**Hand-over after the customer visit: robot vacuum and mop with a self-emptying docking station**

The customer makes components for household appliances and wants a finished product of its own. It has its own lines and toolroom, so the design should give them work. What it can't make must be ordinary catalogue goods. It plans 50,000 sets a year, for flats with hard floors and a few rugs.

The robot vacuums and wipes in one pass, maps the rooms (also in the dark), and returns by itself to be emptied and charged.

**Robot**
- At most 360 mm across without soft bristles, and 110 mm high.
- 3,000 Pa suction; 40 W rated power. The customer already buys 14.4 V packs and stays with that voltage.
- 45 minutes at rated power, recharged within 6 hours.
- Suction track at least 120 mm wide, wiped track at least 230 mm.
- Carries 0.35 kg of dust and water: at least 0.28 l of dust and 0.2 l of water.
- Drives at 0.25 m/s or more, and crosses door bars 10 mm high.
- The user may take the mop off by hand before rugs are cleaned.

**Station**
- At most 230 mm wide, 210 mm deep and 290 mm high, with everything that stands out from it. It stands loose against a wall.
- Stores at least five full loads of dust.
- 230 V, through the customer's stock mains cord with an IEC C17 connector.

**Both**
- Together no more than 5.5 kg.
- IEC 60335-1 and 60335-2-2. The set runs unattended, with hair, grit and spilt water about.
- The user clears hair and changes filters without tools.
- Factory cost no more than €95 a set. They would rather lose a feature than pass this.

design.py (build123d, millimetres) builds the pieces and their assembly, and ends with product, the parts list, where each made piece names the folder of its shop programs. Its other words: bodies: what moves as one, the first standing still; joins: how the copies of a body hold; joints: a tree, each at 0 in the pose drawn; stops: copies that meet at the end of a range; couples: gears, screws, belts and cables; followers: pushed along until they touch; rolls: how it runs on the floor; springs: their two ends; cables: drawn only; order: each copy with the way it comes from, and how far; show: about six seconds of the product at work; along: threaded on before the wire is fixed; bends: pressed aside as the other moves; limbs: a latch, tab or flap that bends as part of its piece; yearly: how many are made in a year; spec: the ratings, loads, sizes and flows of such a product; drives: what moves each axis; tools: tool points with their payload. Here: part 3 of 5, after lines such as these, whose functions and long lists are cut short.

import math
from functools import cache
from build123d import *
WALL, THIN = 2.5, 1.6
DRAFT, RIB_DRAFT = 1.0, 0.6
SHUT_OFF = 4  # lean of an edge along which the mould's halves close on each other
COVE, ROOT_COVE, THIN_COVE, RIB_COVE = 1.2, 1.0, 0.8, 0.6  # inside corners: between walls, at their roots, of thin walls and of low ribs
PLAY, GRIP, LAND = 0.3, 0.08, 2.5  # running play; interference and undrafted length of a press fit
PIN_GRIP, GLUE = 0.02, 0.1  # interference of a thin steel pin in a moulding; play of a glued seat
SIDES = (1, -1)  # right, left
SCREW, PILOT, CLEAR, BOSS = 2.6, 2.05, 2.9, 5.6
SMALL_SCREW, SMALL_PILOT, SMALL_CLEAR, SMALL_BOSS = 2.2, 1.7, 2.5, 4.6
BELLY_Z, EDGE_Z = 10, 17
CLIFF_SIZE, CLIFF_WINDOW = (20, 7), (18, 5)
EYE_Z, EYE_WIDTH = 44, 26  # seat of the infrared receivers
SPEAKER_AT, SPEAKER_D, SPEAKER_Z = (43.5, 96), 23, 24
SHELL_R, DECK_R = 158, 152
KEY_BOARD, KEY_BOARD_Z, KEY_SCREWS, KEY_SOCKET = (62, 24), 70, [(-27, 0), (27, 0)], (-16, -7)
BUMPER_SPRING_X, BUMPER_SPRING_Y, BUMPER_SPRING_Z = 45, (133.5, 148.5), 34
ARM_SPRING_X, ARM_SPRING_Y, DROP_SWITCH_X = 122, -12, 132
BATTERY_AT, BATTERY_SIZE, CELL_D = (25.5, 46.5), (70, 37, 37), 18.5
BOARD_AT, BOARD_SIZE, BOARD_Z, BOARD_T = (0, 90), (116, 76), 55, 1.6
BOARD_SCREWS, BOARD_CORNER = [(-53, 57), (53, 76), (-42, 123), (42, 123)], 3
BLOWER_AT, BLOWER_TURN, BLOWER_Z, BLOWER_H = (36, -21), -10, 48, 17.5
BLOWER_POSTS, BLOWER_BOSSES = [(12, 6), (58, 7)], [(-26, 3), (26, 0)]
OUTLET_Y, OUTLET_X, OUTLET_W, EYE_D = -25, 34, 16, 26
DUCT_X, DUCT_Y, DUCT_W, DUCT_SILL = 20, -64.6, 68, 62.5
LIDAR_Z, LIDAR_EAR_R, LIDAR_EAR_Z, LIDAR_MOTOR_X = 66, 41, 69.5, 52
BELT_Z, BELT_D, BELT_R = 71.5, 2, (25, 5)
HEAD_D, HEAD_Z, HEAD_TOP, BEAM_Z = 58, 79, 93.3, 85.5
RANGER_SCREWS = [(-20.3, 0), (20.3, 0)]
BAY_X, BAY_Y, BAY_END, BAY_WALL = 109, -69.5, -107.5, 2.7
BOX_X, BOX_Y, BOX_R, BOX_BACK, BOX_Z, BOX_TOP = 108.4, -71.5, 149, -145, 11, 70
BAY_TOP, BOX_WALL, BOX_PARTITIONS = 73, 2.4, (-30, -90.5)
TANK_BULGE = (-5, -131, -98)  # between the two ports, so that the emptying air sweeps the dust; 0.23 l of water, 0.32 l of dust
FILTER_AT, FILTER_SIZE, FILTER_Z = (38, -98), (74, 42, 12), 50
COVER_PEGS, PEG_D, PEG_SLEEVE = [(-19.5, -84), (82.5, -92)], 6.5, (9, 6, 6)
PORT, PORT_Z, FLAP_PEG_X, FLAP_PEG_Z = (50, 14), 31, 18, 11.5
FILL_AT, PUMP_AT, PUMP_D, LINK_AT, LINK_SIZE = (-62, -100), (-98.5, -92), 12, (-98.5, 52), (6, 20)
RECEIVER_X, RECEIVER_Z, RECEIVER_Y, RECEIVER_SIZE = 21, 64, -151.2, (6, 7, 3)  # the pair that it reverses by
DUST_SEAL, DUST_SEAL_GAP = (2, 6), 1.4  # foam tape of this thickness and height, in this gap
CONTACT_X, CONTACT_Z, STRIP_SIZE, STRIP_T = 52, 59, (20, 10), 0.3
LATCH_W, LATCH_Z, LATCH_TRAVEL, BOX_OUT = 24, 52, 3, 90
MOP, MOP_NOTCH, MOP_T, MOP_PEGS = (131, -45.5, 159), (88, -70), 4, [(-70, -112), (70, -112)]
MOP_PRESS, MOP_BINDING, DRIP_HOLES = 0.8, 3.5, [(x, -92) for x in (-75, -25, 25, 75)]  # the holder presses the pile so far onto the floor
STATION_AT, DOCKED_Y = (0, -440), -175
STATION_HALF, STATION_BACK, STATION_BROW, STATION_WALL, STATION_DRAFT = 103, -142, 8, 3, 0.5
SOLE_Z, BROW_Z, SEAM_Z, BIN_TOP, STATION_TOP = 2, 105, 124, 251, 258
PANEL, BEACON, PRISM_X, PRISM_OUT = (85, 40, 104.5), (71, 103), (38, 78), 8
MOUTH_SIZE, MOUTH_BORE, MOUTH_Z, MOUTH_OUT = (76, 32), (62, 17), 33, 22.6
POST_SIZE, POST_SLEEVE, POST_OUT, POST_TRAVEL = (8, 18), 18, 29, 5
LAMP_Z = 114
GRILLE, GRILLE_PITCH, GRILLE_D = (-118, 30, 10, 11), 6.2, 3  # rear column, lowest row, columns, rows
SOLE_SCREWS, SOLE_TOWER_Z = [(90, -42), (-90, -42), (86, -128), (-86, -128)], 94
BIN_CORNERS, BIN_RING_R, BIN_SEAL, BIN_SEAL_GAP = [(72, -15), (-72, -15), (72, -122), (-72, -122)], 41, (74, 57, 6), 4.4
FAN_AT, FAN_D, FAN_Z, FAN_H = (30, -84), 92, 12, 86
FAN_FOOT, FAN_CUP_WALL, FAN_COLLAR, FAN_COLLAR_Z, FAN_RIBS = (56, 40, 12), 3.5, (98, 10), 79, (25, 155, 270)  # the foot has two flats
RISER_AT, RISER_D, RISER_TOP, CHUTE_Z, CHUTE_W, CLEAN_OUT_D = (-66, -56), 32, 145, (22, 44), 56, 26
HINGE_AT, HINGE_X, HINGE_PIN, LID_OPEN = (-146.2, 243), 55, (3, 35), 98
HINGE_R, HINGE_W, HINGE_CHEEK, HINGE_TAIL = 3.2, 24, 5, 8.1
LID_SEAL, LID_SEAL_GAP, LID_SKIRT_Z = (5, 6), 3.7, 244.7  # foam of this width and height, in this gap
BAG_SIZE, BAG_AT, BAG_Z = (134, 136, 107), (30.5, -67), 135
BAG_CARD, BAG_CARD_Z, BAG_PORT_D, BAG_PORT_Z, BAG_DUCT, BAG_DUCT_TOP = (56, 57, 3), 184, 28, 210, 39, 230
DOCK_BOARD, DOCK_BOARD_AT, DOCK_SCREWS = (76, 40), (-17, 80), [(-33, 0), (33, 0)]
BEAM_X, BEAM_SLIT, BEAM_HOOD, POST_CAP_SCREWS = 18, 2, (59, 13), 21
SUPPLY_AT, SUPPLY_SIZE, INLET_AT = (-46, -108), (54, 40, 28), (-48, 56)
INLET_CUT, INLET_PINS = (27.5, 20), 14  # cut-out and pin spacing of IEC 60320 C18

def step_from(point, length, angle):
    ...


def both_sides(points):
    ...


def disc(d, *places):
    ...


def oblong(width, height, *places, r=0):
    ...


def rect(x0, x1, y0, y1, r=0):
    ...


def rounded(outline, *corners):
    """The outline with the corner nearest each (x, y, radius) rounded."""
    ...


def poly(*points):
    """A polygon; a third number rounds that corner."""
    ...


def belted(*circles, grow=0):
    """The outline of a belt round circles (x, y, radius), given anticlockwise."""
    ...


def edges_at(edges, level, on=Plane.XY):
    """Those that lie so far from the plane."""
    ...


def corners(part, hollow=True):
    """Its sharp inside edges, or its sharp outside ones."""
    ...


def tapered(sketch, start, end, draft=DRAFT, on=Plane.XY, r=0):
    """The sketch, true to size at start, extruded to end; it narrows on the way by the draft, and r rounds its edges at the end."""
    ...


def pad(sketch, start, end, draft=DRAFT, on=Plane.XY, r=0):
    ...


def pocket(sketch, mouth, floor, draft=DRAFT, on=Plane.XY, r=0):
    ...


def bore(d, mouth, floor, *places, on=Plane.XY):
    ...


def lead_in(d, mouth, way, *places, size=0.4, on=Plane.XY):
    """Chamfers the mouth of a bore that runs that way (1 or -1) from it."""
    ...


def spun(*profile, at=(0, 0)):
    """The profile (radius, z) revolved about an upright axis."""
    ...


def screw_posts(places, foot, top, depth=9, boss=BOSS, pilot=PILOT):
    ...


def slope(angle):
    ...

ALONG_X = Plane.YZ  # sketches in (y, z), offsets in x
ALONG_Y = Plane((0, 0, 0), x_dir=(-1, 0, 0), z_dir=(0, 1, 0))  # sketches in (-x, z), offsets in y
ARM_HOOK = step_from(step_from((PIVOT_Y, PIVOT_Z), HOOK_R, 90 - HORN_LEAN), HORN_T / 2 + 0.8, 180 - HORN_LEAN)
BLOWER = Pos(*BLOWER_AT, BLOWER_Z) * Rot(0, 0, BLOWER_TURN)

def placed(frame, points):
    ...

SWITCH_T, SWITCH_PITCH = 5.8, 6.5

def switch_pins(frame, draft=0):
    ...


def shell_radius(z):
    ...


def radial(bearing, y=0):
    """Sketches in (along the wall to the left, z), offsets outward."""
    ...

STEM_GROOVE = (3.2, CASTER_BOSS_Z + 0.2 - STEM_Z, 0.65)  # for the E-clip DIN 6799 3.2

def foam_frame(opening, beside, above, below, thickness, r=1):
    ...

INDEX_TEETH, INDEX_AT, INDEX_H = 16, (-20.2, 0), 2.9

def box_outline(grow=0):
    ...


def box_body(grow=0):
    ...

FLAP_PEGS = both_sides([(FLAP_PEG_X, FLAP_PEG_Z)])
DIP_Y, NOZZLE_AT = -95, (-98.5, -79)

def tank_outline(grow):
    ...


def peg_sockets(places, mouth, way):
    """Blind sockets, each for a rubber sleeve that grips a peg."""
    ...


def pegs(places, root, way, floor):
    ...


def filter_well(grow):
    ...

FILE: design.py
def air_trough(grow, beyond=0):
    return rect(DUCT_X - DUCT_W / 2 + THIN - grow, DUCT_X + DUCT_W / 2 - THIN + grow, FILTER_AT[1] + 12 - grow, BOX_Y + beyond)


def trough_body():
    return tapered(air_trough(THIN, 2), BOX_TOP, DUCT_SILL - 1, SHUT_OFF) & tapered(rect(-200, 200, -200, BOX_Y), BOX_TOP, DUCT_SILL - 1)


def trough_passage():
    return tapered(air_trough(0.15, 2), BOX_TOP + WALL, DUCT_SILL + 0.6, SHUT_OFF)


FILTER_SEAT, COVER_Z = FILTER_Z + 1.4, BOX_TOP + 1  # the filter's gasket is 2 thick


def filter_cover_outline(grow=0):
    ears = [belted((x, y, 5.6), ((x + FILTER_AT[0]) / 2, y, 5.6), grow=grow) for x, y in COVER_PEGS]
    return filter_well(1.1 + grow) + air_trough(1.1 + grow) + ears


PARTITION_TOP = 1.25 - (BOX_TOP - BOX_Z) * slope(RIB_DRAFT)  # half its thickness


def roof_outline():
    return rect(-BAY_X - 3, BAY_X + 3, BOX_BACK, BOX_Y) & disc(2 * BOX_R)


def wet_side(grow):
    """The tank and the pump's room, up to the dust room's wall."""
    return tank_outline(PARTITION_TOP + grow) + rect(-200, BOX_PARTITIONS[1] + 5, -170, -50)


def dust_room(inset):
    return box_outline(-BOX_WALL - inset) - wet_side(inset)


def make_box_top():
    """Welded over the tank and the pump."""
    top = BOX_TOP + WALL
    with BuildPart() as roof:
        pad(roof_outline() & wet_side(0), BOX_TOP, top, 0)
        tongue = box_outline(-BOX_WALL - GLUE) - box_outline(-BOX_WALL - 1.5)  # locates it for the weld
        pad(tongue & rect(BOX_PARTITIONS[1] + 4, BOX_PARTITIONS[0] - 4, -200, 0), BOX_TOP, BOX_TOP - 1.2, 0)
        pad(disc(22, FILL_AT), BOX_TOP, BOX_TOP - 2.5, 0)
        bore(18.6, top, BOX_TOP - 0.5, FILL_AT)
        bore(12, top, BOX_TOP - 2.5, FILL_AT)
    return roof.part


def make_dust_lid():
    """Lifts off the whole dust room by its overhanging end, with the filter in it. Its seal holds it in the box, and the deck's runners in the robot."""
    top = BOX_TOP + WALL
    with BuildPart() as lid:
        plate = tapered(roof_outline() - wet_side(PLAY), BOX_TOP, top, 0)
        skirt = tapered(dust_room(DUST_SEAL_GAP - 0.05) - dust_room(DUST_SEAL_GAP + 1.7), BOX_TOP, BOX_TOP - DUST_SEAL[1] - 1.5, RIB_DRAFT)  # carries the seal
        well = tapered(filter_well(THIN), BOX_TOP, FILTER_Z - THIN, r=RIB_COVE + THIN)
        for hanging in (plate + skirt, plate + well):
            add(hanging.fillet(RIB_COVE, edges_at(corners(hanging), BOX_TOP)))
        pad(dust_room(DUST_SEAL_GAP + 1) & rect(TANK_BULGE[0], TANK_BULGE[0] + 5, FILTER_AT[1] - FILTER_SIZE[1] / 2 - 1, TANK_BULGE[2] + 2), BOX_TOP, BOX_TOP - DUST_SEAL[1] - 1.5, RIB_DRAFT)
        add(trough_body())
        peg_sockets(COVER_PEGS, COVER_Z, -1)
        pocket(filter_well(0), top, FILTER_Z, r=RIB_COVE)
        add(trough_passage(), mode=Mode.SUBTRACT)
        pocket(filter_cover_outline(0.2), top, COVER_Z, 0)
        pocket(oblong(7, 9, (COVER_PEGS[1][0] + 7, COVER_PEGS[1][1]), r=3), top, COVER_Z + 0.3, 0)  # for a fingernail
        pocket(oblong(15.7, 17, *[(FILTER_AT[0] + 17.7 * i, FILTER_AT[1] + 9.5 * j) for i in (-1.5, -0.5, 0.5, 1.5) for j in SIDES], r=1.5), FILTER_Z, FILTER_Z - THIN, 0)
    return lid.part


def make_dust_seal():
    """Wrapped round the lid's skirt; its ends butt on the air trough."""
    thickness, height = DUST_SEAL
    skirt = dust_room(DUST_SEAL_GAP)
    with BuildPart() as seal:
        pad(offset(skirt, thickness, mode=Mode.PRIVATE) - skirt, BOX_TOP - RIB_COVE, BOX_TOP - RIB_COVE - height, 0)
        add(trough_body(), mode=Mode.SUBTRACT)
    return seal.part


def make_filter_cover():
    with BuildPart() as cover:
        pad(filter_cover_outline(), BOX_TOP + WALL, COVER_Z, 0)
        for x in (-0.42, 0, 0.42):  # ribs that press the filter onto its gasket
            pad(oblong(1.3, FILTER_SIZE[1] - 1, (FILTER_AT[0] + x * FILTER_SIZE[0], FILTER_AT[1])), COVER_Z, FILTER_SEAT + FILTER_SIZE[2], RIB_DRAFT)
        fillet(corners(cover.part), RIB_COVE)
        pegs(COVER_PEGS, COVER_Z, -1, COVER_Z)
    return cover.part


def make_filter_gasket():
    return foam_frame((FILTER_SIZE[0] - 6, FILTER_SIZE[1] - 6), 3, 3, 3, 2)


def make_fill_plug():
    with BuildPart() as plug:
        add(spun((0, 2.4), (9, 2.4), (9, 0), (6.3, 0), (6.3, -3), (5.5, -4), (4.2, -4), (4, 0.4), (0, 0.4)))
        bore(1.3, 0, 2.4)  # vent
    return plug.part


FLAP_HINGE, FLAP_T, FLAP_OPEN = (PORT[1] / 2 - 1, PORT[1] / 2 + 1.5), 2.5, 70
FLAP_AXIS = sum(FLAP_HINGE) / 2


def make_flap():
    """A stiff leaf on a thin hinge, buttoned over a port by two barbed studs; the wall lies at -z. It is wide open at 250 Pa, and sags 0.5 under 3000 Pa."""
    half, (low, high) = PORT[0] / 2 + 2, FLAP_HINGE
    with BuildPart() as flap:
        pad(rect(-half, half, -PORT[1] / 2 - 2, FLAP_PEG_Z + 2.5, 3), 0, FLAP_T, 0)
        pocket(rect(-half, half, low, high), FLAP_T, 0.6, 0)
        pad(disc(2.8, *FLAP_PEGS), 0, -BOX_WALL - 0.1, 0)
        pad(disc(3.7, *FLAP_PEGS), -BOX_WALL - 0.1, -BOX_WALL - 1.3, 35)
    return flap.part


def shell_layer(outer, inner):
    return spun(*((shell_radius(z) - depth, z) for depth, z in [(outer, 5), (outer, 80), (inner, 80), (inner, 5)]))


CONTACT_BEARING = 180 - math.degrees(math.asin(CONTACT_X / shell_radius(CONTACT_Z)))
CONTACT_R = shell_radius(CONTACT_Z) + 0.3
STRIP_PLACES = [radial(side * CONTACT_BEARING).location * Pos(0, CONTACT_Z, CONTACT_R) for side in SIDES]
TUNNEL = (PORT[0] + 8, PORT[1] + 12, PORT_Z + 2.5)
LATCH_BUTTON = (LATCH_W - 4, 8, LATCH_Z + 9)


def make_box_fascia():
    width, height, middle = TUNNEL
    with BuildPart() as fascia:
        pad(rect(-BAY_X - 3.4, BAY_X + 3.4, BOX_Z, BAY_TOP - PLAY), -170, -90, 0, ALONG_Y)
        add(shell_layer(0, WALL), mode=Mode.INTERSECT)
        inside = shell_layer(1, 30)
        ribs = [oblong(width + 3.4, height + 3.4, (0, middle), r=5.7)]
        ribs += [rect(side * (LATCH_W / 2 + 0.1), side * (LATCH_W / 2 + 1.8), middle + height / 2 + 1, BOX_TOP) for side in SIDES]
        add([(tapered(rib, -SHELL_R, BOX_BACK + 2, RIB_DRAFT, ALONG_Y) & inside) - box_body() for rib in ribs])
        add([(tapered(rect(side * 84, side * 85.9, BOX_Z + 3, CONTACT_Z - 3), -135, -118, RIB_DRAFT, ALONG_Y) & inside) - box_body() for side in SIDES])
        pocket(oblong(width, height, (0, middle), r=4), -SHELL_R - 1, BOX_BACK + 3, -RIB_DRAFT, ALONG_Y)
        w, h, z = LATCH_BUTTON
        pocket(oblong(w + 0.5, h + LATCH_TRAVEL, (0, z - LATCH_TRAVEL / 2), r=2), -SHELL_R - 1, -SHELL_R + 4, 0, ALONG_Y)
        for side in SIDES:
            pad(oblong(STRIP_SIZE[0] + 2.4, STRIP_SIZE[1] + 6, (0, CONTACT_Z)), CONTACT_R - 1.5, CONTACT_R, 25, radial(side * CONTACT_BEARING))
            slots = [(-side * (CONTACT_X - 0.6), CONTACT_Z + up * (STRIP_SIZE[1] / 2 + 0.45)) for up in SIDES]
            pocket(oblong(STRIP_LEG[0] + 3.5, 1.42, *slots), -SHELL_R, -140, 0, ALONG_Y)
        eyes, (wide, high, deep) = both_sides([(RECEIVER_X, RECEIVER_Z)]), RECEIVER_SIZE
        add(tapered(oblong(wide + 3.2, high + 3.2, *eyes), -SHELL_R, RECEIVER_Y + deep - 1, RIB_DRAFT, ALONG_Y) & inside)
        pocket(oblong(wide + GLUE, high + GLUE, *eyes), RECEIVER_Y + deep, RECEIVER_Y, 0, ALONG_Y)
        pocket(disc(4.6, *eyes), RECEIVER_Y, -SHELL_R, -DRAFT, ALONG_Y)  # each receiver looks through a tube
        add([place * contact_strip(STRIP_SIZE[0], STRIP_SIZE[1] - GLUE, (STRIP_LEG[0] + 0.6, 2)) for place in STRIP_PLACES], mode=Mode.SUBTRACT)
    return fascia.part


STRIP_LEG, POST_LEG, STRIP_CORNER = (6, 6.5), (3.4, 5), 0.8  # legs: width, length


def contact_strip(length, height, leg):
    """A face on z = 0 with a leg folded down from its upper and its lower edge."""
    t = STRIP_T
    section = poly((-height / 2, -leg[1]), (t - height / 2, -leg[1]), (t - height / 2, 0, 2 * t), (height / 2 - t, 0, 2 * t), (height / 2 - t, -leg[1]), (height / 2, -leg[1]),
                   (height / 2, t, 3 * t), (-height / 2, t, 3 * t))
    with BuildPart() as strip:
        pad(section, -leg[0] / 2, leg[0] / 2, 0, ALONG_X)
        pad(oblong(length, height - 8 * t, r=STRIP_CORNER), 0, t, 0)
    return strip.part


def make_charging_strip():
    return contact_strip(*STRIP_SIZE, STRIP_LEG)


LATCH_Y = (-153.7, BOX_BACK - 0.15)
LATCH_SPRING = ((LATCH_Y[0] + LATCH_Y[1]) / 2, TUNNEL[2] + TUNNEL[1] / 2 + 1.6, LATCH_Z + 7)


def make_box_latch():
    back, front = LATCH_Y
    w, h, z = LATCH_BUTTON
    with BuildPart() as latch:
        pad(rect(-LATCH_W / 2, LATCH_W / 2, LATCH_Z, BOX_TOP + 1), back, front, 0.5, ALONG_Y)
        pad(oblong(w, h, (0, z), r=2), back, back - 3.5, 0, ALONG_Y)
        fillet(corners(latch.part), RIB_COVE)
        cells = oblong(6, LATCH_SPRING[2] - LATCH_Z - 1.8, *both_sides([(7.2, (LATCH_SPRING[2] + LATCH_Z + 1.8) / 2)]), r=COVE)
        pocket(cells + rect(1.8 - LATCH_W / 2, LATCH_W / 2 - 1.8, LATCH_SPRING[2] + 1.8, BOX_TOP - 0.8, COVE), front, back + 1.8, DRAFT, ALONG_Y, THIN_COVE)
        pocket(rect(-2.5, 2.5, LATCH_Z - 1, LATCH_SPRING[2], RIB_COVE), front, back + 1.8, DRAFT, ALONG_Y, 0.4)  # the spring's seat
        pocket(oblong(w - 3.6, 2.4, (0, z + 1), r=COVE), back + 3, back - 1.7, DRAFT, ALONG_Y, THIN_COVE)  # cores the button
        pad(oblong(w - 2, 2.4, (0, z - h / 2 + 1.5), r=1), back - 3.5, back - 6.2, 3, ALONG_Y)  # ledge for the thumb
        catch = back - 0.45  # 0.25 clear of the shell
        pad(poly((catch, BOX_TOP), (back + 3.5, BOX_TOP), (back + 3.5, BAY_TOP - 0.2), (back + 0.8, BAY_TOP + 2.2), (catch, BAY_TOP + 2.2)), -6, 6, 0, ALONG_X)
    return latch.part


def mop_outline(grow=0):
    half, front, r = MOP
    plan = (disc(2 * (r + grow)) & rect(-half - grow, half + grow, -200, front + grow)) - rect(-MOP_NOTCH[0] + grow, MOP_NOTCH[0] - grow, MOP_NOTCH[1] + grow, 0)
    return rounded(plan, *((side * x, y, radius) for side in SIDES for x, y, radius in [(half, front, 8 + grow), (MOP_NOTCH[0], front, 9 + grow), (*MOP_NOTCH, 4 - grow), (half, -90, 25 + grow)]))


HOLDER_Z = MOP_T - MOP_PRESS
TAPE_SIZE, TAPES = (30, 16), both_sides([(109.5, -58), (50, -82), (45, -134)])  # the leading edges are held, so that the floor can't peel them


def make_mop_holder():
    floor = HOLDER_Z + WALL
    channel = lambda grow: belted((NOZZLE_AT[0], NOZZLE_AT[1], 2.5), (DRIP_HOLES[0][0], DRIP_HOLES[0][1], 2.5), grow=grow) + oblong(155 + 2 * grow, 5 + 2 * grow, (0, DRIP_HOLES[0][1]), r=9)
    with BuildPart() as holder:
        pad(mop_outline(-2), BELLY_Z - PLAY, HOLDER_Z)
        pocket(mop_outline(-2 - WALL), BELLY_Z, floor)
        pad(channel(1.5), floor, BOX_Z, RIB_DRAFT)  # gutter that spreads the water, and bears on the box
        pocket(channel(0), BOX_Z, floor, RIB_DRAFT)
        bore(2, HOLDER_Z, floor, *DRIP_HOLES)
        pad(disc(9, *MOP_PEGS), floor, BOX_Z)
        pegs(MOP_PEGS, BOX_Z, 1, floor)
        pocket(oblong(TAPE_SIZE[0] + 1, TAPE_SIZE[1] + 1, *TAPES), HOLDER_Z, HOLDER_Z + 0.5, 0)
    return holder.part


def make_mop_pad():
    with BuildPart() as cloth:
        pad(mop_outline(-MOP_BINDING), 0, MOP_T, 0)
    return cloth.part


def make_mop_binding():
    with BuildPart() as binding:
        pad(mop_outline() - mop_outline(-MOP_BINDING), 0.4, HOLDER_Z, 0)
        fillet(binding.edges().group_by(Axis.Z)[0], 1.2)
    return binding.part


# Circuit boards, bare

def make_main_board():
    with BuildPart() as board:
        pad(oblong(*BOARD_SIZE, r=BOARD_CORNER), 0, BOARD_T, 0)
        bore(2.7, 0, BOARD_T, *[(x - BOARD_AT[0], y - BOARD_AT[1]) for x, y in BOARD_SCREWS])
    return board.part


def make_key_board():
    with BuildPart() as board:
        pad(oblong(*KEY_BOARD, r=BOARD_CORNER), 0, BOARD_T, 0)
        bore(SMALL_SCREW, 0, BOARD_T, *KEY_SCREWS)
    return board.part


# Station

SOLE_TOP, STATION_DECK = SOLE_Z + STATION_WALL, BROW_Z + STATION_WALL
BIN_SCREWS = BIN_CORNERS + [step_from(FAN_AT, BIN_RING_R, angle) for angle in (60, 180, 300)]
BAG_FACE_X = RISER_AT[0] + BAG_DUCT / 2
BAG_DOCK_SCREWS = [(BAG_FACE_X - 10, RISER_AT[1] + side * 28.5) for side in SIDES]
BAG_LEAD, DECK_LEAD = (BAG_FACE_X + 7, RISER_AT[1]), (0, -16)


def station_lean(z):
    return (z - SOLE_Z) * slope(STATION_DRAFT)


def station_foot(grow=0):
    return rect(-STATION_HALF - grow, STATION_HALF + grow, STATION_BACK - grow, grow, 16 + grow)


def station_head(grow=0):
    grow -= station_lean(BROW_Z)
    return rounded(rect(-STATION_HALF - grow, STATION_HALF + grow, STATION_BACK - grow, STATION_BROW + grow),
                   *((side * STATION_HALF, y, r + grow) for side in SIDES for y, r in [(STATION_BACK, 16), (STATION_BROW, 22)]))


def station_room():
    return tapered(station_foot(-STATION_WALL), SOLE_Z, BROW_Z, STATION_DRAFT)


def station_tray():
    return tapered(station_head(-STATION_WALL), SEAM_Z, STATION_DECK, STATION_DRAFT)


def mouth_outline(size, grow=0):
    return oblong(size[0] + 2 * grow, size[1] + 2 * grow, (0, MOUTH_Z), r=size[1] / 3 + grow)


def panel_outline(grow=0):
    return rect(-PANEL[0] - grow, PANEL[0] + grow, PANEL[1] - grow, min(PANEL[2] + grow, BROW_Z - PLAY), 1)


def grille():
    back, low, columns, rows = GRILLE
    return disc(GRILLE_D, *[(back + GRILLE_PITCH * (i + j % 2 / 2), low + GRILLE_PITCH * 0.87 * j) for i in range(columns) for j in range(rows)])


def make_station_base():
    room = station_room().solid()
    with BuildPart() as base:
        pad(station_foot(), SOLE_Z, BROW_Z, STATION_DRAFT)
        pad(station_head(), BROW_Z, SEAM_Z, STATION_DRAFT)
        add([room, station_tray()], mode=Mode.SUBTRACT)
        # Bosses and the fan's inlet
        screw_posts(SOLE_SCREWS, BROW_Z, SOLE_TOWER_Z, 11)
        screw_posts(BIN_SCREWS + BAG_DOCK_SCREWS, STATION_DECK, SEAM_Z, 15)
        pad(disc(64.4, FAN_AT), STATION_DECK, SEAM_Z - BIN_SEAL_GAP)  # holds the filter, and its edge presses the bin's seal
        pocket(disc(59.4, FAN_AT), SEAM_Z - BIN_SEAL_GAP, STATION_DECK)
        roots = [edge for edge in corners(base.part) if edge.length > 2 * BOSS]
        fillet(edges_at(roots, STATION_DECK) + [edge for edge in edges_at(roots, BROW_Z) if room.is_inside(edge @ 0.5, 0.01)], COVE)
        add(room & tapered(oblong(2 * PANEL[0] + 5, 16), SOLE_Z, SEAM_Z, 0), mode=Mode.SUBTRACT)  # room for the panel's flange
        r = FAN_COLLAR[0] / 2 - 0.4  # three ribs centre the fan by its rubber collar
        rib = poly((r - 0.1, BROW_Z + 1), (r + 17, BROW_Z + 1), (r + 4.5, FAN_COLLAR_Z - 1), (r + 2, FAN_COLLAR_Z - 1), (r + 0.15, FAN_COLLAR_Z + 3))
        rib = tapered(rib, -5, 5, 0, Plane.XZ) & tapered(oblong(200, 2.2), BROW_Z + 1, FAN_COLLAR_Z - 1, RIB_DRAFT)
        add([(Pos(*FAN_AT) * Rot(0, 0, angle) * rib) & tapered(station_foot(-2.5), SOLE_Z, BROW_Z + 1, 0) for angle in FAN_RIBS])
        pad(disc(FAN_GASKET[0] + 2, FAN_AT), BROW_Z, BROW_Z - 1.3, 0)  # seat of the fan's gasket
        pocket(disc(FAN_GASKET[1], FAN_AT) & oblong(6.4, 60, *[(FAN_AT[0] + 8.4 * k, FAN_AT[1]) for k in range(-2, 3)]), STATION_DECK, BROW_Z - 2, RIB_DRAFT)  # its bars bear the filter
        bore(RISER_D + 0.6, BROW_Z, STATION_DECK, RISER_AT)
        bore(9, BROW_Z, STATION_DECK, DECK_LEAD)
        # Openings
        pocket(panel_outline(0.2) + mouth_outline(MOUTH_SIZE, -3), 1, -4, 0, ALONG_Y)
        ribs = oblong(1.2, 2 * MOUTH_Z, *[(k * MOUTH_SIZE[0] / 4, 0) for k in (-1, 0, 1)])
        pocket(rect(-MOUTH_SIZE[0] / 2, MOUTH_SIZE[0] / 2, SOLE_Z, MOUTH_Z - MOUTH_SIZE[1] / 2 - 1) - ribs, 1, -0.8, 0, ALONG_Y)
        bore(3 + GLUE, STATION_BROW + 1, STATION_BROW - 5, (0, LAMP_Z), on=ALONG_Y)
        pocket(oblong(*INLET_CUT, (-INLET_AT[0], INLET_AT[1]), r=2), STATION_BACK - 1, STATION_BACK + 4, 0, ALONG_Y)
        add([tapered(grille(), side * (STATION_HALF + 1), side * (STATION_HALF - 4), 0, ALONG_X) for side in SIDES], mode=Mode.SUBTRACT)
    return base.part


CHUTE_SCREWS = [(37, -26), (-70, -80)]
FEET = [(x, y) for x in (-72, 72) for y in (-14, -128)]


def fan_foot(grow=0):
    d, flats, _ = FAN_FOOT
    return disc(d + 2 * grow) & oblong(2 * d, flats + 2 * grow)


FAN_CUP_TOP = FAN_Z + FAN_FOOT[2] - 1


def fan_cup():
    outline = fan_foot(FAN_CUP_WALL)
    return tapered(rounded(outline, *((x * FAN_FOOT[1] / 2, y * FAN_FOOT[1] / 2, 3) for x in SIDES for y in SIDES)), FAN_CUP_TOP, SOLE_TOP, r=ROOT_COVE)


def make_station_sole():
    with BuildPart() as sole:
        pad(station_foot(-STATION_WALL - PLAY), SOLE_Z, SOLE_TOP, 0)
        pad(disc(12, *SOLE_SCREWS), SOLE_TOP, SOLE_TOWER_Z, RIB_DRAFT)
        pocket(disc(8.2, *SOLE_SCREWS), SOLE_Z, SOLE_TOWER_Z - WALL, RIB_DRAFT)
        bore(CLEAR, SOLE_TOWER_Z - WALL, SOLE_TOWER_Z, *SOLE_SCREWS)
        pad(Pos(*FAN_AT) * fan_foot(FAN_CUP_WALL + 2.2), SOLE_TOP, FAN_CUP_TOP, RIB_DRAFT)  # its flats take the fan's torque
        pad(disc(RISER_D + 6, RISER_AT), SOLE_TOP, CHUTE_Z[0] - 0.2, RIB_DRAFT)  # well that leads to the chute's clean-out
        pocket(disc(RISER_D + 1.6, RISER_AT), SOLE_Z, CHUTE_Z[0] - 0.2, RIB_DRAFT)
        screw_posts(CHUTE_SCREWS, SOLE_TOP, CHUTE_Z[1] - WALL, 22)
        screw_posts([(SUPPLY_AT[0], SUPPLY_AT[1] + side * (SUPPLY_SIZE[1] / 2 + 4)) for side in SIDES], SOLE_TOP, SOLE_TOP + 7, 7.5)
        fillet(edges_at(corners(sole.part), SOLE_TOP), ROOT_COVE)
        add(Pos(*FAN_AT) * fan_cup(), mode=Mode.SUBTRACT)
    return sole.part


POSTS = both_sides([(CONTACT_X, CONTACT_Z)])
POST_FLANGE = (-STATION_WALL - 0.1, -STATION_WALL - 1.7)
POST_SEAT, POST_CAP_T = POST_FLANGE[1] - POST_TRAVEL, 2
CAP_SCREWS = [(x + side * POST_CAP_SCREWS / 2, z) for x, z in POSTS for side in SIDES]


def make_station_panel():
    """Built upright; it leans with the wall."""
    low, high = BEACON
    screws = [(x, DOCK_BOARD_AT[1] + z) for x, z in DOCK_SCREWS]
    with BuildPart() as panel:
        pad(panel_outline(), -STATION_WALL, 0, 0, ALONG_Y)
        pad(rect(-PANEL[0] - 1.8, PANEL[0] + 1.8, PANEL[1] - 3, PANEL[2]) - panel_outline(-2.5), -STATION_WALL, -STATION_WALL - 1.5, 0, ALONG_Y)
        pocket(rect(-PRISM_X[1], PRISM_X[1], low, high), 0, -0.5, 0, ALONG_Y)
        for side in SIDES:  # wedges at the height of the lidar's beam, by which it knows the station
            wedge_of = lambda inset: poly((-4, low + inset - 0.15), (PRISM_OUT - inset, low + inset), (1 - inset, high - inset), (-4, high - inset + 0.1))
            plan = rect(side * PRISM_X[0], side * PRISM_X[1], 0, 200)
            add(tapered(wedge_of(0), -100, 100, 0, ALONG_X) & tapered(plan, -1, PRISM_OUT + 1, DRAFT, ALONG_Y))
            add(tapered(wedge_of(WALL), -100, 100, 0, ALONG_X) & tapered(rect(side * (PRISM_X[0] + WALL), side * (PRISM_X[1] - WALL), 0, 200), -STATION_WALL, PRISM_OUT, DRAFT, ALONG_Y),
                mode=Mode.SUBTRACT)
        pad(oblong(POST_SIZE[0] + 4.4, POST_SIZE[1] + 4.4, *POSTS, r=5), -1, POST_SLEEVE, STATION_DRAFT, ALONG_Y)
        pocket(oblong(POST_SIZE[0] + 0.7, POST_SIZE[1] + 0.7, *POSTS, r=3), -STATION_WALL, POST_SLEEVE, STATION_DRAFT, ALONG_Y)
        pad(disc(BOSS, *screws), -STATION_WALL, DOCK_BOARD_AT[0], DRAFT, ALONG_Y)
        pocket(disc(SMALL_PILOT + 0.08, *screws), DOCK_BOARD_AT[0], DOCK_BOARD_AT[0] + 9, RIB_DRAFT, ALONG_Y)
        pad(disc(SMALL_BOSS + 0.3, *CAP_SCREWS), -STATION_WALL, POST_SEAT, DRAFT, ALONG_Y)
        bore(SMALL_PILOT, POST_SEAT, -STATION_WALL, *CAP_SCREWS, on=ALONG_Y)
        pocket(mouth_outline(MOUTH_SIZE, -3), -5, 1, 0, ALONG_Y)
    return panel.part


def make_beam_hood():
    """Three cells, one for each infrared LED; z = 0 lies on the panel. The middle beam leaves by a slit, and the outer two spread outward only, from edges that run straight ahead."""
    (width, height), depth = BEAM_HOOD, -DOCK_BOARD_AT[0] - STATION_WALL
    with BuildPart() as hood:
        pad(oblong(width, height, r=2), 0, depth, RIB_DRAFT)
        pad(oblong(DOCK_BOARD[0], BOSS + 3.4, r=BOSS), 0, THIN, 0)
        bore(BOSS + 0.2, 0, THIN, *DOCK_SCREWS)
        for start, end, window in [(-8, 8, (-BEAM_SLIT / 2, BEAM_SLIT / 2))] + [(side * 9.6, side * (width / 2 - THIN), (side * BEAM_X, side * (width / 2 - 2.5))) for side in SIDES]:
            pocket(rect(start, end, THIN - height / 2, height / 2 - THIN, ROOT_COVE), depth, THIN, RIB_DRAFT, r=THIN_COVE)
            pocket(rect(*window, 2 - height / 2, height / 2 - 2), 0, THIN + THIN_COVE, 0)
    return hood.part


def make_post_cap():
    """Closes a contact's spring in from behind, and stops the post; its spigot points to +z."""
    with BuildPart() as cap:
        pad(oblong(POST_CAP_SCREWS + 7, 7, r=4), 0, -POST_CAP_T, 0)
        pad(disc(3.7), 0, 4, 3)
        bore(SMALL_CLEAR, 0, -POST_CAP_T, *both_sides([(POST_CAP_SCREWS / 2, 0)]))
    return cap.part


POST_TIP = (5.4, 17)
POST_STRIP = ALONG_Y.location * Pos(0, 0, POST_OUT)


def make_dock_strip():
    return contact_strip(*POST_TIP, POST_LEG)


def make_contact_post():
    with BuildPart() as post:
        pad(oblong(*POST_SIZE, r=2.8), POST_FLANGE[0], POST_OUT, STATION_DRAFT, ALONG_Y)
        chamfer(post.edges().group_by(Axis.Y)[-1], 0.7)
        pad(oblong(POST_SIZE[0] + 4, POST_SIZE[1] + 2, r=3), *POST_FLANGE, 0, ALONG_Y)
        pocket(disc(POST_SIZE[0] - 2.3) + oblong(3.6, POST_SIZE[1] - 4, r=1.2), POST_FLANGE[1], POST_OUT - 2.5, STATION_DRAFT, ALONG_Y)  # guides the spring
        half = (POST_TIP[1] - GLUE) / 2 - STRIP_T  # the strip's legs lie in a groove above and below
        end = POST_OUT - POST_LEG[1]
        for side in SIDES:
            pocket(poly((end, side * half), (POST_OUT, side * half, 2 * STRIP_T), (POST_OUT, 0), (POST_OUT + 1, 0), (POST_OUT + 1, side * 11), (end, side * 11)),
                   -POST_LEG[0] / 2 - 0.2, POST_LEG[0] / 2 + 0.2, 0, ALONG_X)
        bore(1.6, POST_OUT, POST_OUT - 3, (0, 4.5), on=ALONG_Y)  # for the lead
    return post.part


CHUTE_END, MOUTH_NECK, MOUTH_WEB, MOUTH_WEBS_X = -5.5, -11, 2.5, (-16, 0, 16)


def make_station_mouth():
    """A soft funnel whose hollow face the robot's back presses by 0.6; its neck plugs into the chute and buttons into the wall, and pulls out by hand."""
    robot = lambda grow: tapered(disc(2 * (shell_radius(MOUTH_Z) + grow), (0, -DOCKED_Y)), 0, 2 * MOUTH_Z, 0)
    with BuildPart() as mouth:
        pad(mouth_outline(MOUTH_SIZE), MOUTH_OUT, 0, 0, ALONG_Y)
        pad(mouth_outline(MOUTH_SIZE, -3), 0, -4.5, 0, ALONG_Y)
        pad(mouth_outline(MOUTH_SIZE, -2.3) & oblong(44, 200), -3.15, -4.5, 25, ALONG_Y)  # barbs, on the ends of the webs
        pad(oblong(CHUTE_W + 0.4, CHUTE_Z[1] - CHUTE_Z[0] - WALL + 0.4, (0, (CHUTE_Z[0] + CHUTE_Z[1] + WALL) / 2), r=0.5), -4.5, MOUTH_NECK, 0, ALONG_Y)
        pocket(mouth_outline(MOUTH_BORE), MOUTH_OUT, -2, 0, ALONG_Y)
        pocket(oblong(CHUTE_W - 4, MOUTH_BORE[1] - 2.5, (0, MOUTH_Z + 0.5), r=5), -2, MOUTH_NECK, 0, ALONG_Y)
        add(robot(-0.6), mode=Mode.SUBTRACT)
        webs = oblong(MOUTH_WEB, 200, *[(x, 0) for x in MOUTH_WEBS_X])
        add(tapered(mouth_outline(MOUTH_SIZE, -2.2) - mouth_outline(MOUTH_BORE, 2.2) - webs, -5, MOUTH_OUT, 0, ALONG_Y) - robot(1.2), mode=Mode.SUBTRACT)
    return mouth.part


def chute_outline(grow=0):
    half, (x, y) = CHUTE_W / 2 + grow, RISER_AT
    inlet = poly((half, CHUTE_END + (grow <= 0)), (-half, CHUTE_END + (grow <= 0)), (-half, -30), (half, -30))
    return inlet + belted((13, -25, 15), (-13, -24, 14.8), (x, y, RISER_D / 2), grow=grow)


def before_chute():
    """All that lies ahead of its open end, which leans."""
    return tapered(rect(-100, 100, CHUTE_END, 100), CHUTE_Z[1], 0, -SHUT_OFF)


def make_chute():
    low, high = CHUTE_Z
    with BuildPart() as chute:
        pad(chute_outline(WALL), high, low, 0.5)
        for place, toward in zip(CHUTE_SCREWS, [(20, -22), RISER_AT]):
            pad(belted((*place, 3.6), (*toward, 6)), high, high - WALL, 0)
        pocket(chute_outline(0.1), high, low + WALL, 0.5, r=COVE)
        add(before_chute(), mode=Mode.SUBTRACT)
        pocket(rect(-CHUTE_W / 2, CHUTE_W / 2, -10, 0), high, low + WALL, 0)
        bore(CLEAN_OUT_D, low, low + WALL, RISER_AT)
        bore(CLEAR, high - WALL, high, *CHUTE_SCREWS)
    return chute.part


def make_clean_out_plug():
    """Buttons into the chute's corner from below, where the vacuum seats it; it is pulled out by its tab."""
    r = CLEAN_OUT_D / 2
    with BuildPart() as plug:
        add(spun((0, -2), (r + 2.5, -2), (r + 2.5, 0), (r + 0.15, 0), (r + 0.15, WALL), (r + 0.6, WALL + 0.4), (r - 0.6, WALL + 1.6), (r - 2, WALL + 1.6), (r - 2.2, 0.5), (0, 0.5)))
        pad(oblong(14, 3, r=2), -2, -15)
    return plug.part

def make_chute_lid():
    top = CHUTE_Z[1] + WALL
    with BuildPart() as lid:
        pad(chute_outline(WALL), CHUTE_Z[1], top, 0)
        for place, toward in zip(CHUTE_SCREWS, [(20, -22), RISER_AT]):
            pad(belted((*place, 3.6), (*toward, 6)), CHUTE_Z[1], top, 0)
        pad((chute_outline() - chute_outline(-1.4)) & rect(-200, 200, -200, MOUTH_NECK - 3), CHUTE_Z[1], CHUTE_Z[1] - 1.2, 0)  # tongue for the weld
        pad(disc(RISER_D + 3.8, RISER_AT), top, top + 8)
        pocket(disc(RISER_D + 0.2, RISER_AT), top + 8, top, 0.55)
        lead_in(RISER_D + 0.2, top + 8, -1, RISER_AT)
        bore(RISER_D - 3.6, top, CHUTE_Z[1], RISER_AT)
        bore(CLEAR, CHUTE_Z[1], top, *CHUTE_SCREWS)
    return lid.part


RISER_WALL, RISER_L = 1.8, RISER_TOP - CHUTE_Z[1] - WALL


def make_riser():
    return tube(RISER_D, RISER_D - 2 * RISER_WALL, RISER_L)


BIN_FLOOR = SEAM_Z + STATION_WALL
BIN_FLARE = (BIN_TOP - SEAM_Z) * slope(STATION_DRAFT) - station_lean(SEAM_Z) + station_lean(BROW_Z)


def make_station_bin():
    y, z = HINGE_AT
    cheek = poly((y - HINGE_R, BIN_TOP), (y - HINGE_R + 0.2, z - 5, 4), (STATION_BACK + 1.5, z - 27), (STATION_BACK + 1.5, BIN_TOP))
    cheeks = both_sides([(HINGE_X + side * (HINGE_W + HINGE_CHEEK + 0.6) / 2, y) for side in SIDES])
    with BuildPart() as bin_:
        pad(station_head(BIN_FLARE), BIN_TOP, SEAM_Z, STATION_DRAFT)
        add(tapered(cheek, -100, 100, 0, ALONG_X) & tapered(oblong(HINGE_CHEEK, 20, *cheeks), BIN_TOP, z - 30, RIB_DRAFT))  # hinge lugs
        bore(HINGE_PIN[0] - PIN_GRIP, -100, 100, HINGE_AT, on=ALONG_X)
        pocket(station_head(BIN_FLARE - STATION_WALL), BIN_TOP, BIN_FLOOR, STATION_DRAFT, r=STATION_WALL / 2)
        # The bag stands on ribs; the fan's filter comes out through the floor
        pad(oblong(1.6, 98, *[(x, -68) for x in (-26, 72, 88)]) + oblong(98, 1.6, (23, -32)), BIN_FLOOR, BAG_Z, RIB_DRAFT)
        fillet(edges_at(corners(bin_.part), BIN_FLOOR), RIB_COVE)
        bore(BIN_SEAL[1], SEAM_Z, BIN_FLOOR, FAN_AT)
        bore(3, SEAM_Z, BIN_FLOOR, BAG_LEAD)  # the bag switch's lead is bedded in sealant here
        bore(RISER_D + 0.2, SEAM_Z, BIN_FLOOR, RISER_AT)
        bore(CLEAR, SEAM_Z, BIN_FLOOR, *BIN_SCREWS, *BAG_DOCK_SCREWS)
    return bin_.part


def make_fan_grille():
    """Lies in the bin's floor over the filter, and lifts out by the ribs that keep the bag off it."""
    d = BIN_SEAL[1]
    with BuildPart() as grille_:
        pad(disc(d + 7), 0, 2, 0)
        pad(disc(d - 0.4) - disc(d - 3.6), 0, PLAY - STATION_WALL)
        pocket(disc(d - 5) & oblong(4, d, *[(7 * k, 0) for k in range(-3, 4)]), 0, 2, 0)
        pad(oblong(1.6, 44, *both_sides([(10.5, 0)])), 2, BAG_Z - BIN_FLOOR, RIB_DRAFT)
    return grille_.part


RISER_SEAL, RISER_SEAL_GAP = (BAG_DUCT + 5, 5), 3.5
BAG_SWITCH_PRESS = 9  # degrees of its lever
BAG_SWITCH = ALONG_X.offset(BAG_FACE_X).location * Pos(RISER_AT[1], BAG_CARD_Z - 6.08)
BAG_LIPS = [(RISER_AT[1] + side * (BAG_CARD[0] / 2 - 1.2), z) for side in SIDES for z in (BAG_CARD_Z + 12, BAG_DUCT_TOP - 8)]
BAG_LIP, BAG_SLOT = (3, 12), BAG_CARD[2] + PLAY


def lip_windows():
    return oblong(BAG_LIP[0] + 1, BAG_LIP[1] + 1, *BAG_LIPS)


def bag_duct_bore():
    return tapered(oblong(BAG_DUCT - 4.4, BAG_DUCT - 4.4, RISER_AT, r=2), BIN_FLOOR, BAG_DUCT_TOP - WALL, STATION_DRAFT, r=ROOT_COVE)


def make_bag_dock():
    """Carries the dirt on from the riser to a port in its face. The bag's card slides down its rails, and presses the bag switch"""
    (_, y), face, half = RISER_AT, BAG_FACE_X, BAG_CARD[0] / 2 + PLAY
    foot, top = BIN_FLOOR + RISER_SEAL_GAP, BAG_DUCT_TOP + 4
    with BuildPart() as dock:
        pad(rect(y - BAG_DUCT / 2 - 0.3, y + BAG_DUCT / 2 + 0.3, foot, BAG_DUCT_TOP + 0.3), face, face - BAG_DUCT, RIB_DRAFT, ALONG_X)
        pad(rect(y - half - 4, y + half + 4, BIN_FLOOR, top) - oblong(RISER_SEAL[0] + 1, 2 * RISER_SEAL_GAP, (y, BIN_FLOOR)), face, face - WALL, 0, ALONG_X)
        fillet([edge for edge in edges_at(corners(dock.part), face - WALL, ALONG_X) if (edge @ 0.5).Z > foot + 1], ROOT_COVE)
        pad(oblong(7.6, WALL, *[(at, BIN_FLOOR + WALL / 2) for _, at in BAG_DOCK_SCREWS]), face, face - 14, RIB_DRAFT, ALONG_X)
        bore(CLEAR, BIN_FLOOR, BIN_FLOOR + WALL, *BAG_DOCK_SCREWS)
        add(bag_duct_bore(), mode=Mode.SUBTRACT)
        bore(BAG_PORT_D, face, face - 5, (y, BAG_PORT_Z), on=ALONG_X)
        for side in SIDES:  # rails with a lead-in, and the stop under the card
            rail = [(12, BAG_CARD_Z), (half, BAG_CARD_Z), (half, top - 4), (half + 2, top), (half + 3.6, top), (half + 2, top - 4), (half + 2, BAG_CARD_Z - 2), (12, BAG_CARD_Z - 2)]
            pad(poly(*((y + side * u, z) for u, z in rail)), face, face + BAG_SLOT + 1.8, RIB_DRAFT, ALONG_X)
        pad(oblong(BAG_LIP[0] + 0.4, BAG_LIP[1], *BAG_LIPS), face + BAG_SLOT, face + BAG_SLOT + 1.8, 0, ALONG_X)
        pocket(lip_windows(), face, face - WALL, 0, ALONG_X)
        switch_pins(BAG_SWITCH, RIB_DRAFT)
    return dock.part


def lid_skirt(grow=0):
    return station_head(BIN_FLARE - STATION_WALL - LID_SEAL_GAP + grow)


def make_station_lid():
    y, z = HINGE_AT
    low, shoulder = BIN_TOP, STATION_TOP - 1.5
    ceiling, foot = shoulder - 1, z - HINGE_R
    lug = poly((STATION_BACK + 8, ceiling + 0.5), (STATION_BACK + 0.5, ceiling + 0.5), (y - 0.9, low), (y - 1.2, z + HINGE_R), (y - HINGE_TAIL + 0.1, z - 0.8), (y - HINGE_TAIL, foot),
               (y + HINGE_R, foot, HINGE_R - 0.2), (y + HINGE_R + 0.4, low + PLAY), (STATION_BACK + 8, low + PLAY))
    with BuildPart() as lid:
        pad(station_head(BIN_FLARE), low, shoulder)
        pad(station_head(BIN_FLARE - 0.1), shoulder, STATION_TOP, 76)
        pocket(station_head(BIN_FLARE - STATION_WALL), low, ceiling)
        # The skirt carries the seal and backs the bin's walls, and the ribs bear the fan's 18 kPa
        pad(lid_skirt(0.1), ceiling, LID_SKIRT_Z, RIB_DRAFT)
        pocket(lid_skirt(-1.6), LID_SKIRT_Z, ceiling, RIB_DRAFT)
        add(tapered(oblong(1.6, 160, *both_sides([(HINGE_X + 20 * k + 10, -67) for k in range(-3, 2)])), ceiling, LID_SKIRT_Z, RIB_DRAFT) & tapered(lid_skirt(-1), ceiling, LID_SKIRT_Z, 0))
        # Hinge lugs, whose tails stop the lid on the bin
        add(tapered(lug, -100, 100, 0, ALONG_X) & tapered(oblong(HINGE_W, 40, *both_sides([(HINGE_X, y)])), foot, STATION_TOP, RIB_DRAFT))
        bore(HINGE_PIN[0] + 0.2, -100, 100, HINGE_AT, on=ALONG_X)
    return lid.part


def make_lid_seal():
    width, height = LID_SEAL
    with BuildPart() as seal:
        pad(lid_skirt(width) - lid_skirt(), 0, height, 0)
    return seal.part


FAN_GASKET, FILTER_PAD, SOUND_PAD = (70, 42, 8), (61, 10), (72, 64, 6)


def make_fan_gasket():
    return tube(*FAN_GASKET)


def make_riser_seal():
    size, thickness = RISER_SEAL
    with BuildPart() as seal:
        pad(oblong(size, size, r=2) - disc(RISER_D - 2), 0, thickness, 0)
    return seal.part


def make_bin_seal():
    return tube(*BIN_SEAL)


def make_fan_cushion():
    """A rubber cup, keyed by flats to the fan's foot and to the sole."""
    with BuildPart() as cup:
        add(fan_cup())
        pocket(fan_foot(), FAN_CUP_TOP, FAN_Z)
        pocket(fan_foot(-5), FAN_Z, SOLE_TOP)
    return cup.part


def make_fan_collar():
    return tube(FAN_COLLAR[0], FAN_D - 0.6, FAN_COLLAR[1])


def make_fan_filter():
    with BuildPart() as foam:
        pad(disc(FILTER_PAD[0]), 0, FILTER_PAD[1], 0)
    return foam.part


def make_sound_pad():
    with BuildPart() as foam:
        pad(oblong(*SOUND_PAD[:2], r=3), 0, SOUND_PAD[2], 0)
    return foam.part


def make_dock_board():
    with BuildPart() as board:
        pad(oblong(*DOCK_BOARD, r=BOARD_CORNER), 0, BOARD_T, 0)
        bore(SMALL_SCREW, 0, BOARD_T, *[(-x, z) for x, z in DOCK_SCREWS])
    return board.part


# Springs, drawn as tubes of their fitted length: wire, outer diameter, active coils, free length, fitted length, ends

ARM_SPRING = (0.7, 5.5, 40, 37, round(ARM_HOOK[0] - ARM_SPRING_Y, 1), "hooks")  # 10 N: the arm stays on its stop up to the rated wheel torque
BUMPER_SPRING = (0.35, 5, 9, 21, BUMPER_SPRING_Y[1] - BUMPER_SPRING_Y[0] + 0.1, "closed")
BOX_SPRING = (0.4, 4.4, 7, 17, round(LATCH_SPRING[2] - LATCH_SPRING[1], 1), "closed")


def tube(outer, inner, length):
    with BuildPart() as sleeve:
        pad(disc(outer) - disc(inner), 0, length, 0)
    return sleeve.part


def coil(spring):
    wire, outer, _, _, fitted, _ = spring
    return tube(outer, outer - 2 * wire, fitted)


def make_arm_spring():
    return coil(ARM_SPRING)


def make_bumper_spring():
    return coil(BUMPER_SPRING)


def make_latch_spring():
    return coil(BOX_SPRING)


# Bought parts

def screw(d, length, head, high, pointed=True):
    """Pan head with a cross recess, bearing on z = 0."""
    tip = [(0.1 * d, -length), (d / 2, 0.8 * d - length)] if pointed else [(0.38 * d, -length), (d / 2, 0.3 - length)]
    with BuildPart() as part:
        add(spun((0, -length), *tip, (d / 2, 0), (head / 2, 0), (head / 2, 0.5 * high), (0.32 * head, high), (0, high)))
        pocket(oblong(0.55 * head, 0.14 * head) + oblong(0.14 * head, 0.55 * head), high, 0.4 * high, 0)
    return part.part


def tapping_screw(d, length):
    return screw(d, length, 1.9 * d, 0.83 * d)


def make_flat_screw():
    with BuildPart() as part:
        add(spun((0, -8), (0.3, -8), (SMALL_SCREW / 2, -6.5), (SMALL_SCREW / 2, -1.15), (2.15, 0), (0, 0)))
        pocket(oblong(2.2, 0.55) + oblong(0.55, 2.2), 0, -0.8, 0)
    return part.part


def dowel(d, length):
    with BuildPart() as pin:
        add(spun((0, 0), (0.4 * d, 0), (d / 2, 0.1 * d), (d / 2, length - 0.1 * d), (0.4 * d, length), (0, length)))
    return pin.part


def bearing_rings(inner, outer, width, edge=0):
    race = inner + 0.32 * (outer - inner)
    ring = spun((race / 2 + 0.05, 0), (outer / 2, 0, edge), (outer / 2, width, edge), (race / 2 + 0.05, width)) if edge else tube(outer, race + 0.1, width)
    return tube(race, inner, width), ring


def make_e_clip():
    with BuildPart() as clip:
        pad(disc(7.3) - disc(STEM_GROOVE[0]) - rect(0, 5, -1.35, 1.35), 0, 0.6, 0)
    return clip.part


def motor_can(d, length, boss, shaft, thread, spacing, encoder=False):
    """Brushed motor with its front on z = 0 and its two tags behind."""
    with BuildPart() as can:
        add(spun((0, -length), (d / 2, -length), (d / 2, 0, 0.8), (boss / 2, 0), (boss / 2, 1.2), (0, 1.2)))
        pad(oblong(0.5, 2.2, (-8, 0), (8, 0)), -length, -length - 2.5, 0)
        if encoder:  # board with two Hall sensors and a six-way socket
            pad(disc(d - 2), -length - 2.5, -length - 3.7, 0)
            pad(oblong(4, 10, (8.3, 0)) + oblong(3, 1.5, (0, 7.5), (0, -7.5)), -length - 3.7, -length - 7, 0)
        bore(shaft + 0.06, 1.2, -length - 7 if encoder else 1.5 - length)
        bore(thread, 0, -3.5, (-spacing / 2, 0), (spacing / 2, 0))
        bore(d - 7, -4, 3 - length)
    return can.part


def motor_rotor(d, length, shaft, reach, encoder=False):
    with BuildPart() as rotor:
        pad(disc(shaft), reach, -length - 6.5 if encoder else 1.6 - length, 0)
        pad(disc(d - 8), -4.5, 3.5 - length, 0)
        if encoder:
            pad(disc(11), -length - 4.3, -length - 6.5, 0)  # magnet disc
    return rotor.part


def make_switch_case():
    with BuildPart() as case:
        pad(rect(-6.4, 6.4, -1.5, 5), 0, SWITCH_T, 0)
        pad(oblong(1.2, 3.5, (-5.08, -3.25), (0, -3.25), (5.08, -3.25)), 2.7, 3.1, 0)
        bore(2, 0, SWITCH_T, (-SWITCH_PITCH / 2, 0), (SWITCH_PITCH / 2, 0))
    return case.part


SWITCH_HINGE, SWITCH_SWING = (-5.4, 5.3, SWITCH_T / 2), 10.5


def make_switch_lever():
    with BuildPart() as lever:
        pad(Pos(*SWITCH_HINGE[:2]) * (Rot(0, 0, 12.5) * rect(0, 10.8, -0.12, 0.12) + disc(0.5)), 1.3, 4.5, 0)
    return lever.part


def make_cliff_sensor():
    with BuildPart() as sensor:
        pad(oblong(*CLIFF_WINDOW, r=2), 0.5, WALL, 0)
        pad(oblong(*CLIFF_SIZE, r=1), WALL, WALL + 10, 0)
    return sensor.part


def make_infrared_eye():
    with BuildPart() as eye:
        pad(rect(-EYE_WIDTH / 2, EYE_WIDTH / 2, -2.6, 1.6), 0, 13, 0)
        pad(disc(5, (-6, 7), (6, 7)), 1.6, 4.5, 10, ALONG_Y)
    return eye.part


def make_beacon_receiver():
    """Its lens looks along +z."""
    wide, high, deep = RECEIVER_SIZE
    with BuildPart() as receiver:
        pad(oblong(wide, high), 0, -deep, 0)
        add(spun((0, 0), (2.1, 0), (2.1, 2.2, 1.9), (0, 2.2)))
    return receiver.part


def make_speaker():
    with BuildPart() as speaker:
        add(spun((0, 1.6), (4, 1.6), (10, 0), (SPEAKER_D / 2, 0), (SPEAKER_D / 2, 2.5), (6.5, 4), (6.5, 6), (0, 6)))
    return speaker.part


def make_battery():
    length, width, height = BATTERY_SIZE
    cells = [(i * CELL_D / 2, height / 2 + j * CELL_D / 2) for i in SIDES for j in SIDES]
    with BuildPart() as pack:
        pad(disc(CELL_D, *cells) + oblong(width - 5, height - 5, (0, height / 2), r=7), -length / 2, length / 2, 0, ALONG_X)
    return pack.part


def scroll(grow):
    return belted((0, -3, 29.5), (-1, 0.5, 29), grow=grow) + rect(0, OUTLET_X + (grow < 0), OUTLET_Y - OUTLET_W / 2 - grow, OUTLET_Y + OUTLET_W / 2 + grow)


def make_blower_case():
    ears = placed(BLOWER.inverse(), BLOWER_POSTS)
    with BuildPart() as case:
        pad(scroll(0) & rect(-50, OUTLET_X - 6, -50, 50) + disc(59), 0, BLOWER_H, 0)
        pad(oblong(OUTLET_W, BLOWER_H, (OUTLET_Y, BLOWER_H / 2), r=1), OUTLET_X - 7, OUTLET_X, 0, ALONG_X)
        for ear in ears:
            pad(belted((*ear, 3.8), (ear[0] / 2, ear[1] / 2, 8)), 0, 2, 0)
        pocket(scroll(-1.5), 1.5, BLOWER_H - 3, 0)
        pad(disc(20), 1.5, 4, 0)  # stator
        bore(3.06, 4, 0.7)
        bore(EYE_D, BLOWER_H - 3, BLOWER_H)
        bore(CLEAR, 0, 2, *ears)
        bore(2.5, BLOWER_H, BLOWER_H - 3, *BLOWER_BOSSES)
    return case.part


def make_blower_wheel():
    with BuildPart() as impeller:
        add(spun((0, 0.8), (1.5, 0.8), (1.5, 4.3), (25, 4.3), (25, 5.3), (10, 5.3), (7, 10), (0, 11)))
        for k in range(9):
            pad(Rot(0, 0, 40 * k) * Pos(11, 0) * Rot(0, 0, -45) * rect(0, 15.5, -0.4, 0.4), 5, BLOWER_H - 4.5, 0)
        pad(disc(50) - disc(EYE_D), BLOWER_H - 4.5, BLOWER_H - 3.6, 0)
    return impeller.part


def make_ranger():
    """Triangulation module: laser and receiving lens on one mount, over its board."""
    axis = BEAM_Z - HEAD_Z
    with BuildPart() as ranger:
        pad(disc(50) & rect(-30, 30, -14, 19), 0, 1.6, 0)
        pad(rect(-16.5, 16.5, -4, 12, 1), 1.6, 11.5, 0)
        pad(disc(8.6, (-12, axis)), 12, 20.5, 0, ALONG_Y)
        pad(disc(6, (13, axis)), 12, 21, 0, ALONG_Y)
        bore(SMALL_CLEAR, 0, 1.6, *RANGER_SCREWS)
    return ranger.part


def make_index_sensor():
    with BuildPart() as sensor:
        pad(oblong(4, 6), -2, INDEX_H, 0)
    return sensor.part


def make_belt():
    path = belted((0, 0, BELT_R[0]), (LIDAR_MOTOR_X, 0, BELT_R[1])).face().outer_wire()
    with BuildPart() as belt:
        sweep(Plane(path @ 0, z_dir=path % 0) * disc(BELT_D - 0.3), path)
    return belt.part


def make_filter():
    length, width, height = FILTER_SIZE
    folds = [(4 * k - length / 2 + 1, 1 + (height - 3) * (k % 2)) for k in range(length // 4 + 1)]
    with BuildPart() as element:
        pad(oblong(length, width, r=2) - oblong(length - 3, width - 3, r=1), 0, height, 0)
        pad(poly(*folds, *((x, z + 1.2) for x, z in reversed(folds))), 1 - width / 2, width / 2 - 1, 0, ALONG_Y)
    return element.part


def make_pump():
    with BuildPart() as pump:
        pad(disc(PUMP_D), 0, 34, 0)
        pad(disc(2.6, (0, 2.8), (0, -2.8)), 34, 39, 0)
    return pump.part


def link_half(pins):
    """Half of a six-way spring connector, with its flange on z = 0 and its pins pressed in by 1 of their 2 mm."""
    with BuildPart() as half:
        pad(oblong(*LINK_SIZE), -3.5, 0, 0)
        pad(oblong(LINK_SIZE[0] + 2, LINK_SIZE[1] + 2), 0, 0.5, 0)
        pad(disc(1.5 if pins else 2.4, *[(0, 3 * k - 7.5) for k in range(6)]), 0.5, 2.1 if pins else 0.7, 0)
    return half.part


def make_mop_tape():
    with BuildPart() as tape:
        pad(oblong(*TAPE_SIZE), 0, 0.5, 0)
    return tape.part


POST_SPRING = (0.4, 4.8, 18, 44, round(POST_OUT - 2.5 - POST_SEAT, 1), "closed")


def make_post_spring():
    return coil(POST_SPRING)


def make_fan_case():
    """Through-flow vacuum motor: the fan's shroud above, the universal motor below."""
    r = FAN_D / 2
    with BuildPart() as case:
        pad(fan_foot(), 0, FAN_FOOT[2], 0)
        add(spun((17, FAN_FOOT[2]), (29.5, FAN_FOOT[2]), (29.5, 46), (r, 52), (r, FAN_H - 5, 4), (36, FAN_H), (17, FAN_H), (17, FAN_H - 1.5), (r - 1.5, FAN_H - 6), (r - 1.5, 56), (17, 54)))
        bore(34, FAN_FOOT[2], 8)
        bore(8.06, 8, 2)
        for k in range(4):
            pocket(oblong(10, 22, (0, 34), r=3), 10, 40, 0, radial(90 * k + 45))
    return case.part


def make_fan_rotor():
    with BuildPart() as rotor:
        add(spun((0, 2.1), (4, 2.1), (4, 14), (16.3, 14), (16.3, 44), (4, 44), (4, 62), (42, 62), (42, 63), (8, 63), (5, 70), (0, 70)))
        for k in range(9):
            pad(Rot(0, 0, 40 * k) * Pos(17, 0) * Rot(0, 0, 50) * rect(0, 28, -0.4, 0.4), 62.5, 75, 0)
    return rotor.part


def make_bag():
    """Its collar is a card on its side, with a tab to pull it up by."""
    (length, width, height), (wide, high, thick) = BAG_SIZE, BAG_CARD
    y, card, top = RISER_AT[1], BAG_FACE_X + PLAY / 2, BAG_Z + height
    with BuildPart() as bag:
        pad(oblong(length, width, BAG_AT, r=18), BAG_Z, top, 0)
        fillet(bag.edges().group_by(Axis.Z)[-1], 10)
        pad(oblong(wide, high, (y, BAG_CARD_Z + high / 2), r=3), card, card + thick, 0, ALONG_X)
        pad(disc(BAG_PORT_D + 10, (y, BAG_PORT_Z)), card + thick, BAG_AT[0] - length / 2 + 1, 0, ALONG_X)
        pad(oblong(30, 2, (y, BAG_CARD_Z + high - 1)), card + 1, card - 18, 0, ALONG_X)
        pocket(oblong(length - 2, width - 2, BAG_AT, r=17), BAG_Z + 1, top - 10, 0)
        pocket(oblong(length - 20, width - 20, BAG_AT, r=8), top - 10, top - 1, 0)
        bore(BAG_PORT_D + 2, card, BAG_AT[0], (y, BAG_PORT_Z), on=ALONG_X)
    return bag.part


def make_supply():
    length, width, height = SUPPLY_SIZE
    with BuildPart() as supply:
        pad(oblong(length, width, r=2), 0, height, 0)
        pad(oblong(9, width + 16, r=3), 0, 2, 0)
        bore(CLEAR, 0, 2, (0, width / 2 + 4), (0, -width / 2 - 4))
    return supply.part


def make_inlet():
    """IEC 60320 C18, snap-in for a 3 mm panel; the cord plugs in from +z."""
    width, height = INLET_CUT
    pins = both_sides([(INLET_PINS / 2, -2)])
    with BuildPart() as inlet:
        pad(oblong(31, 24, r=2), 0, 3, 0)
        pad(oblong(width - 0.4, height - 0.4, r=2.3), 0, -16, 0)
        pocket(poly((-12.3, -8.3), (12.3, -8.3), (12.3, 3.3), (7.3, 8.3), (-7.3, 8.3), (-12.3, 3.3)), 3, -13.5, 0)
        pad(oblong(2, 4, *pins), -14, 1.5, 0)
        pad(oblong(0.8, 6.3, *pins), -16, -24, 0)
        for side in SIDES:  # snaps
            pad(poly(*((side * (width / 2 + x), -STATION_WALL - z) for x, z in [(-0.5, 0.05), (0.7, 0.05), (-0.5, 7)])), -4, 4, 0, Plane.XZ)
    return inlet.part
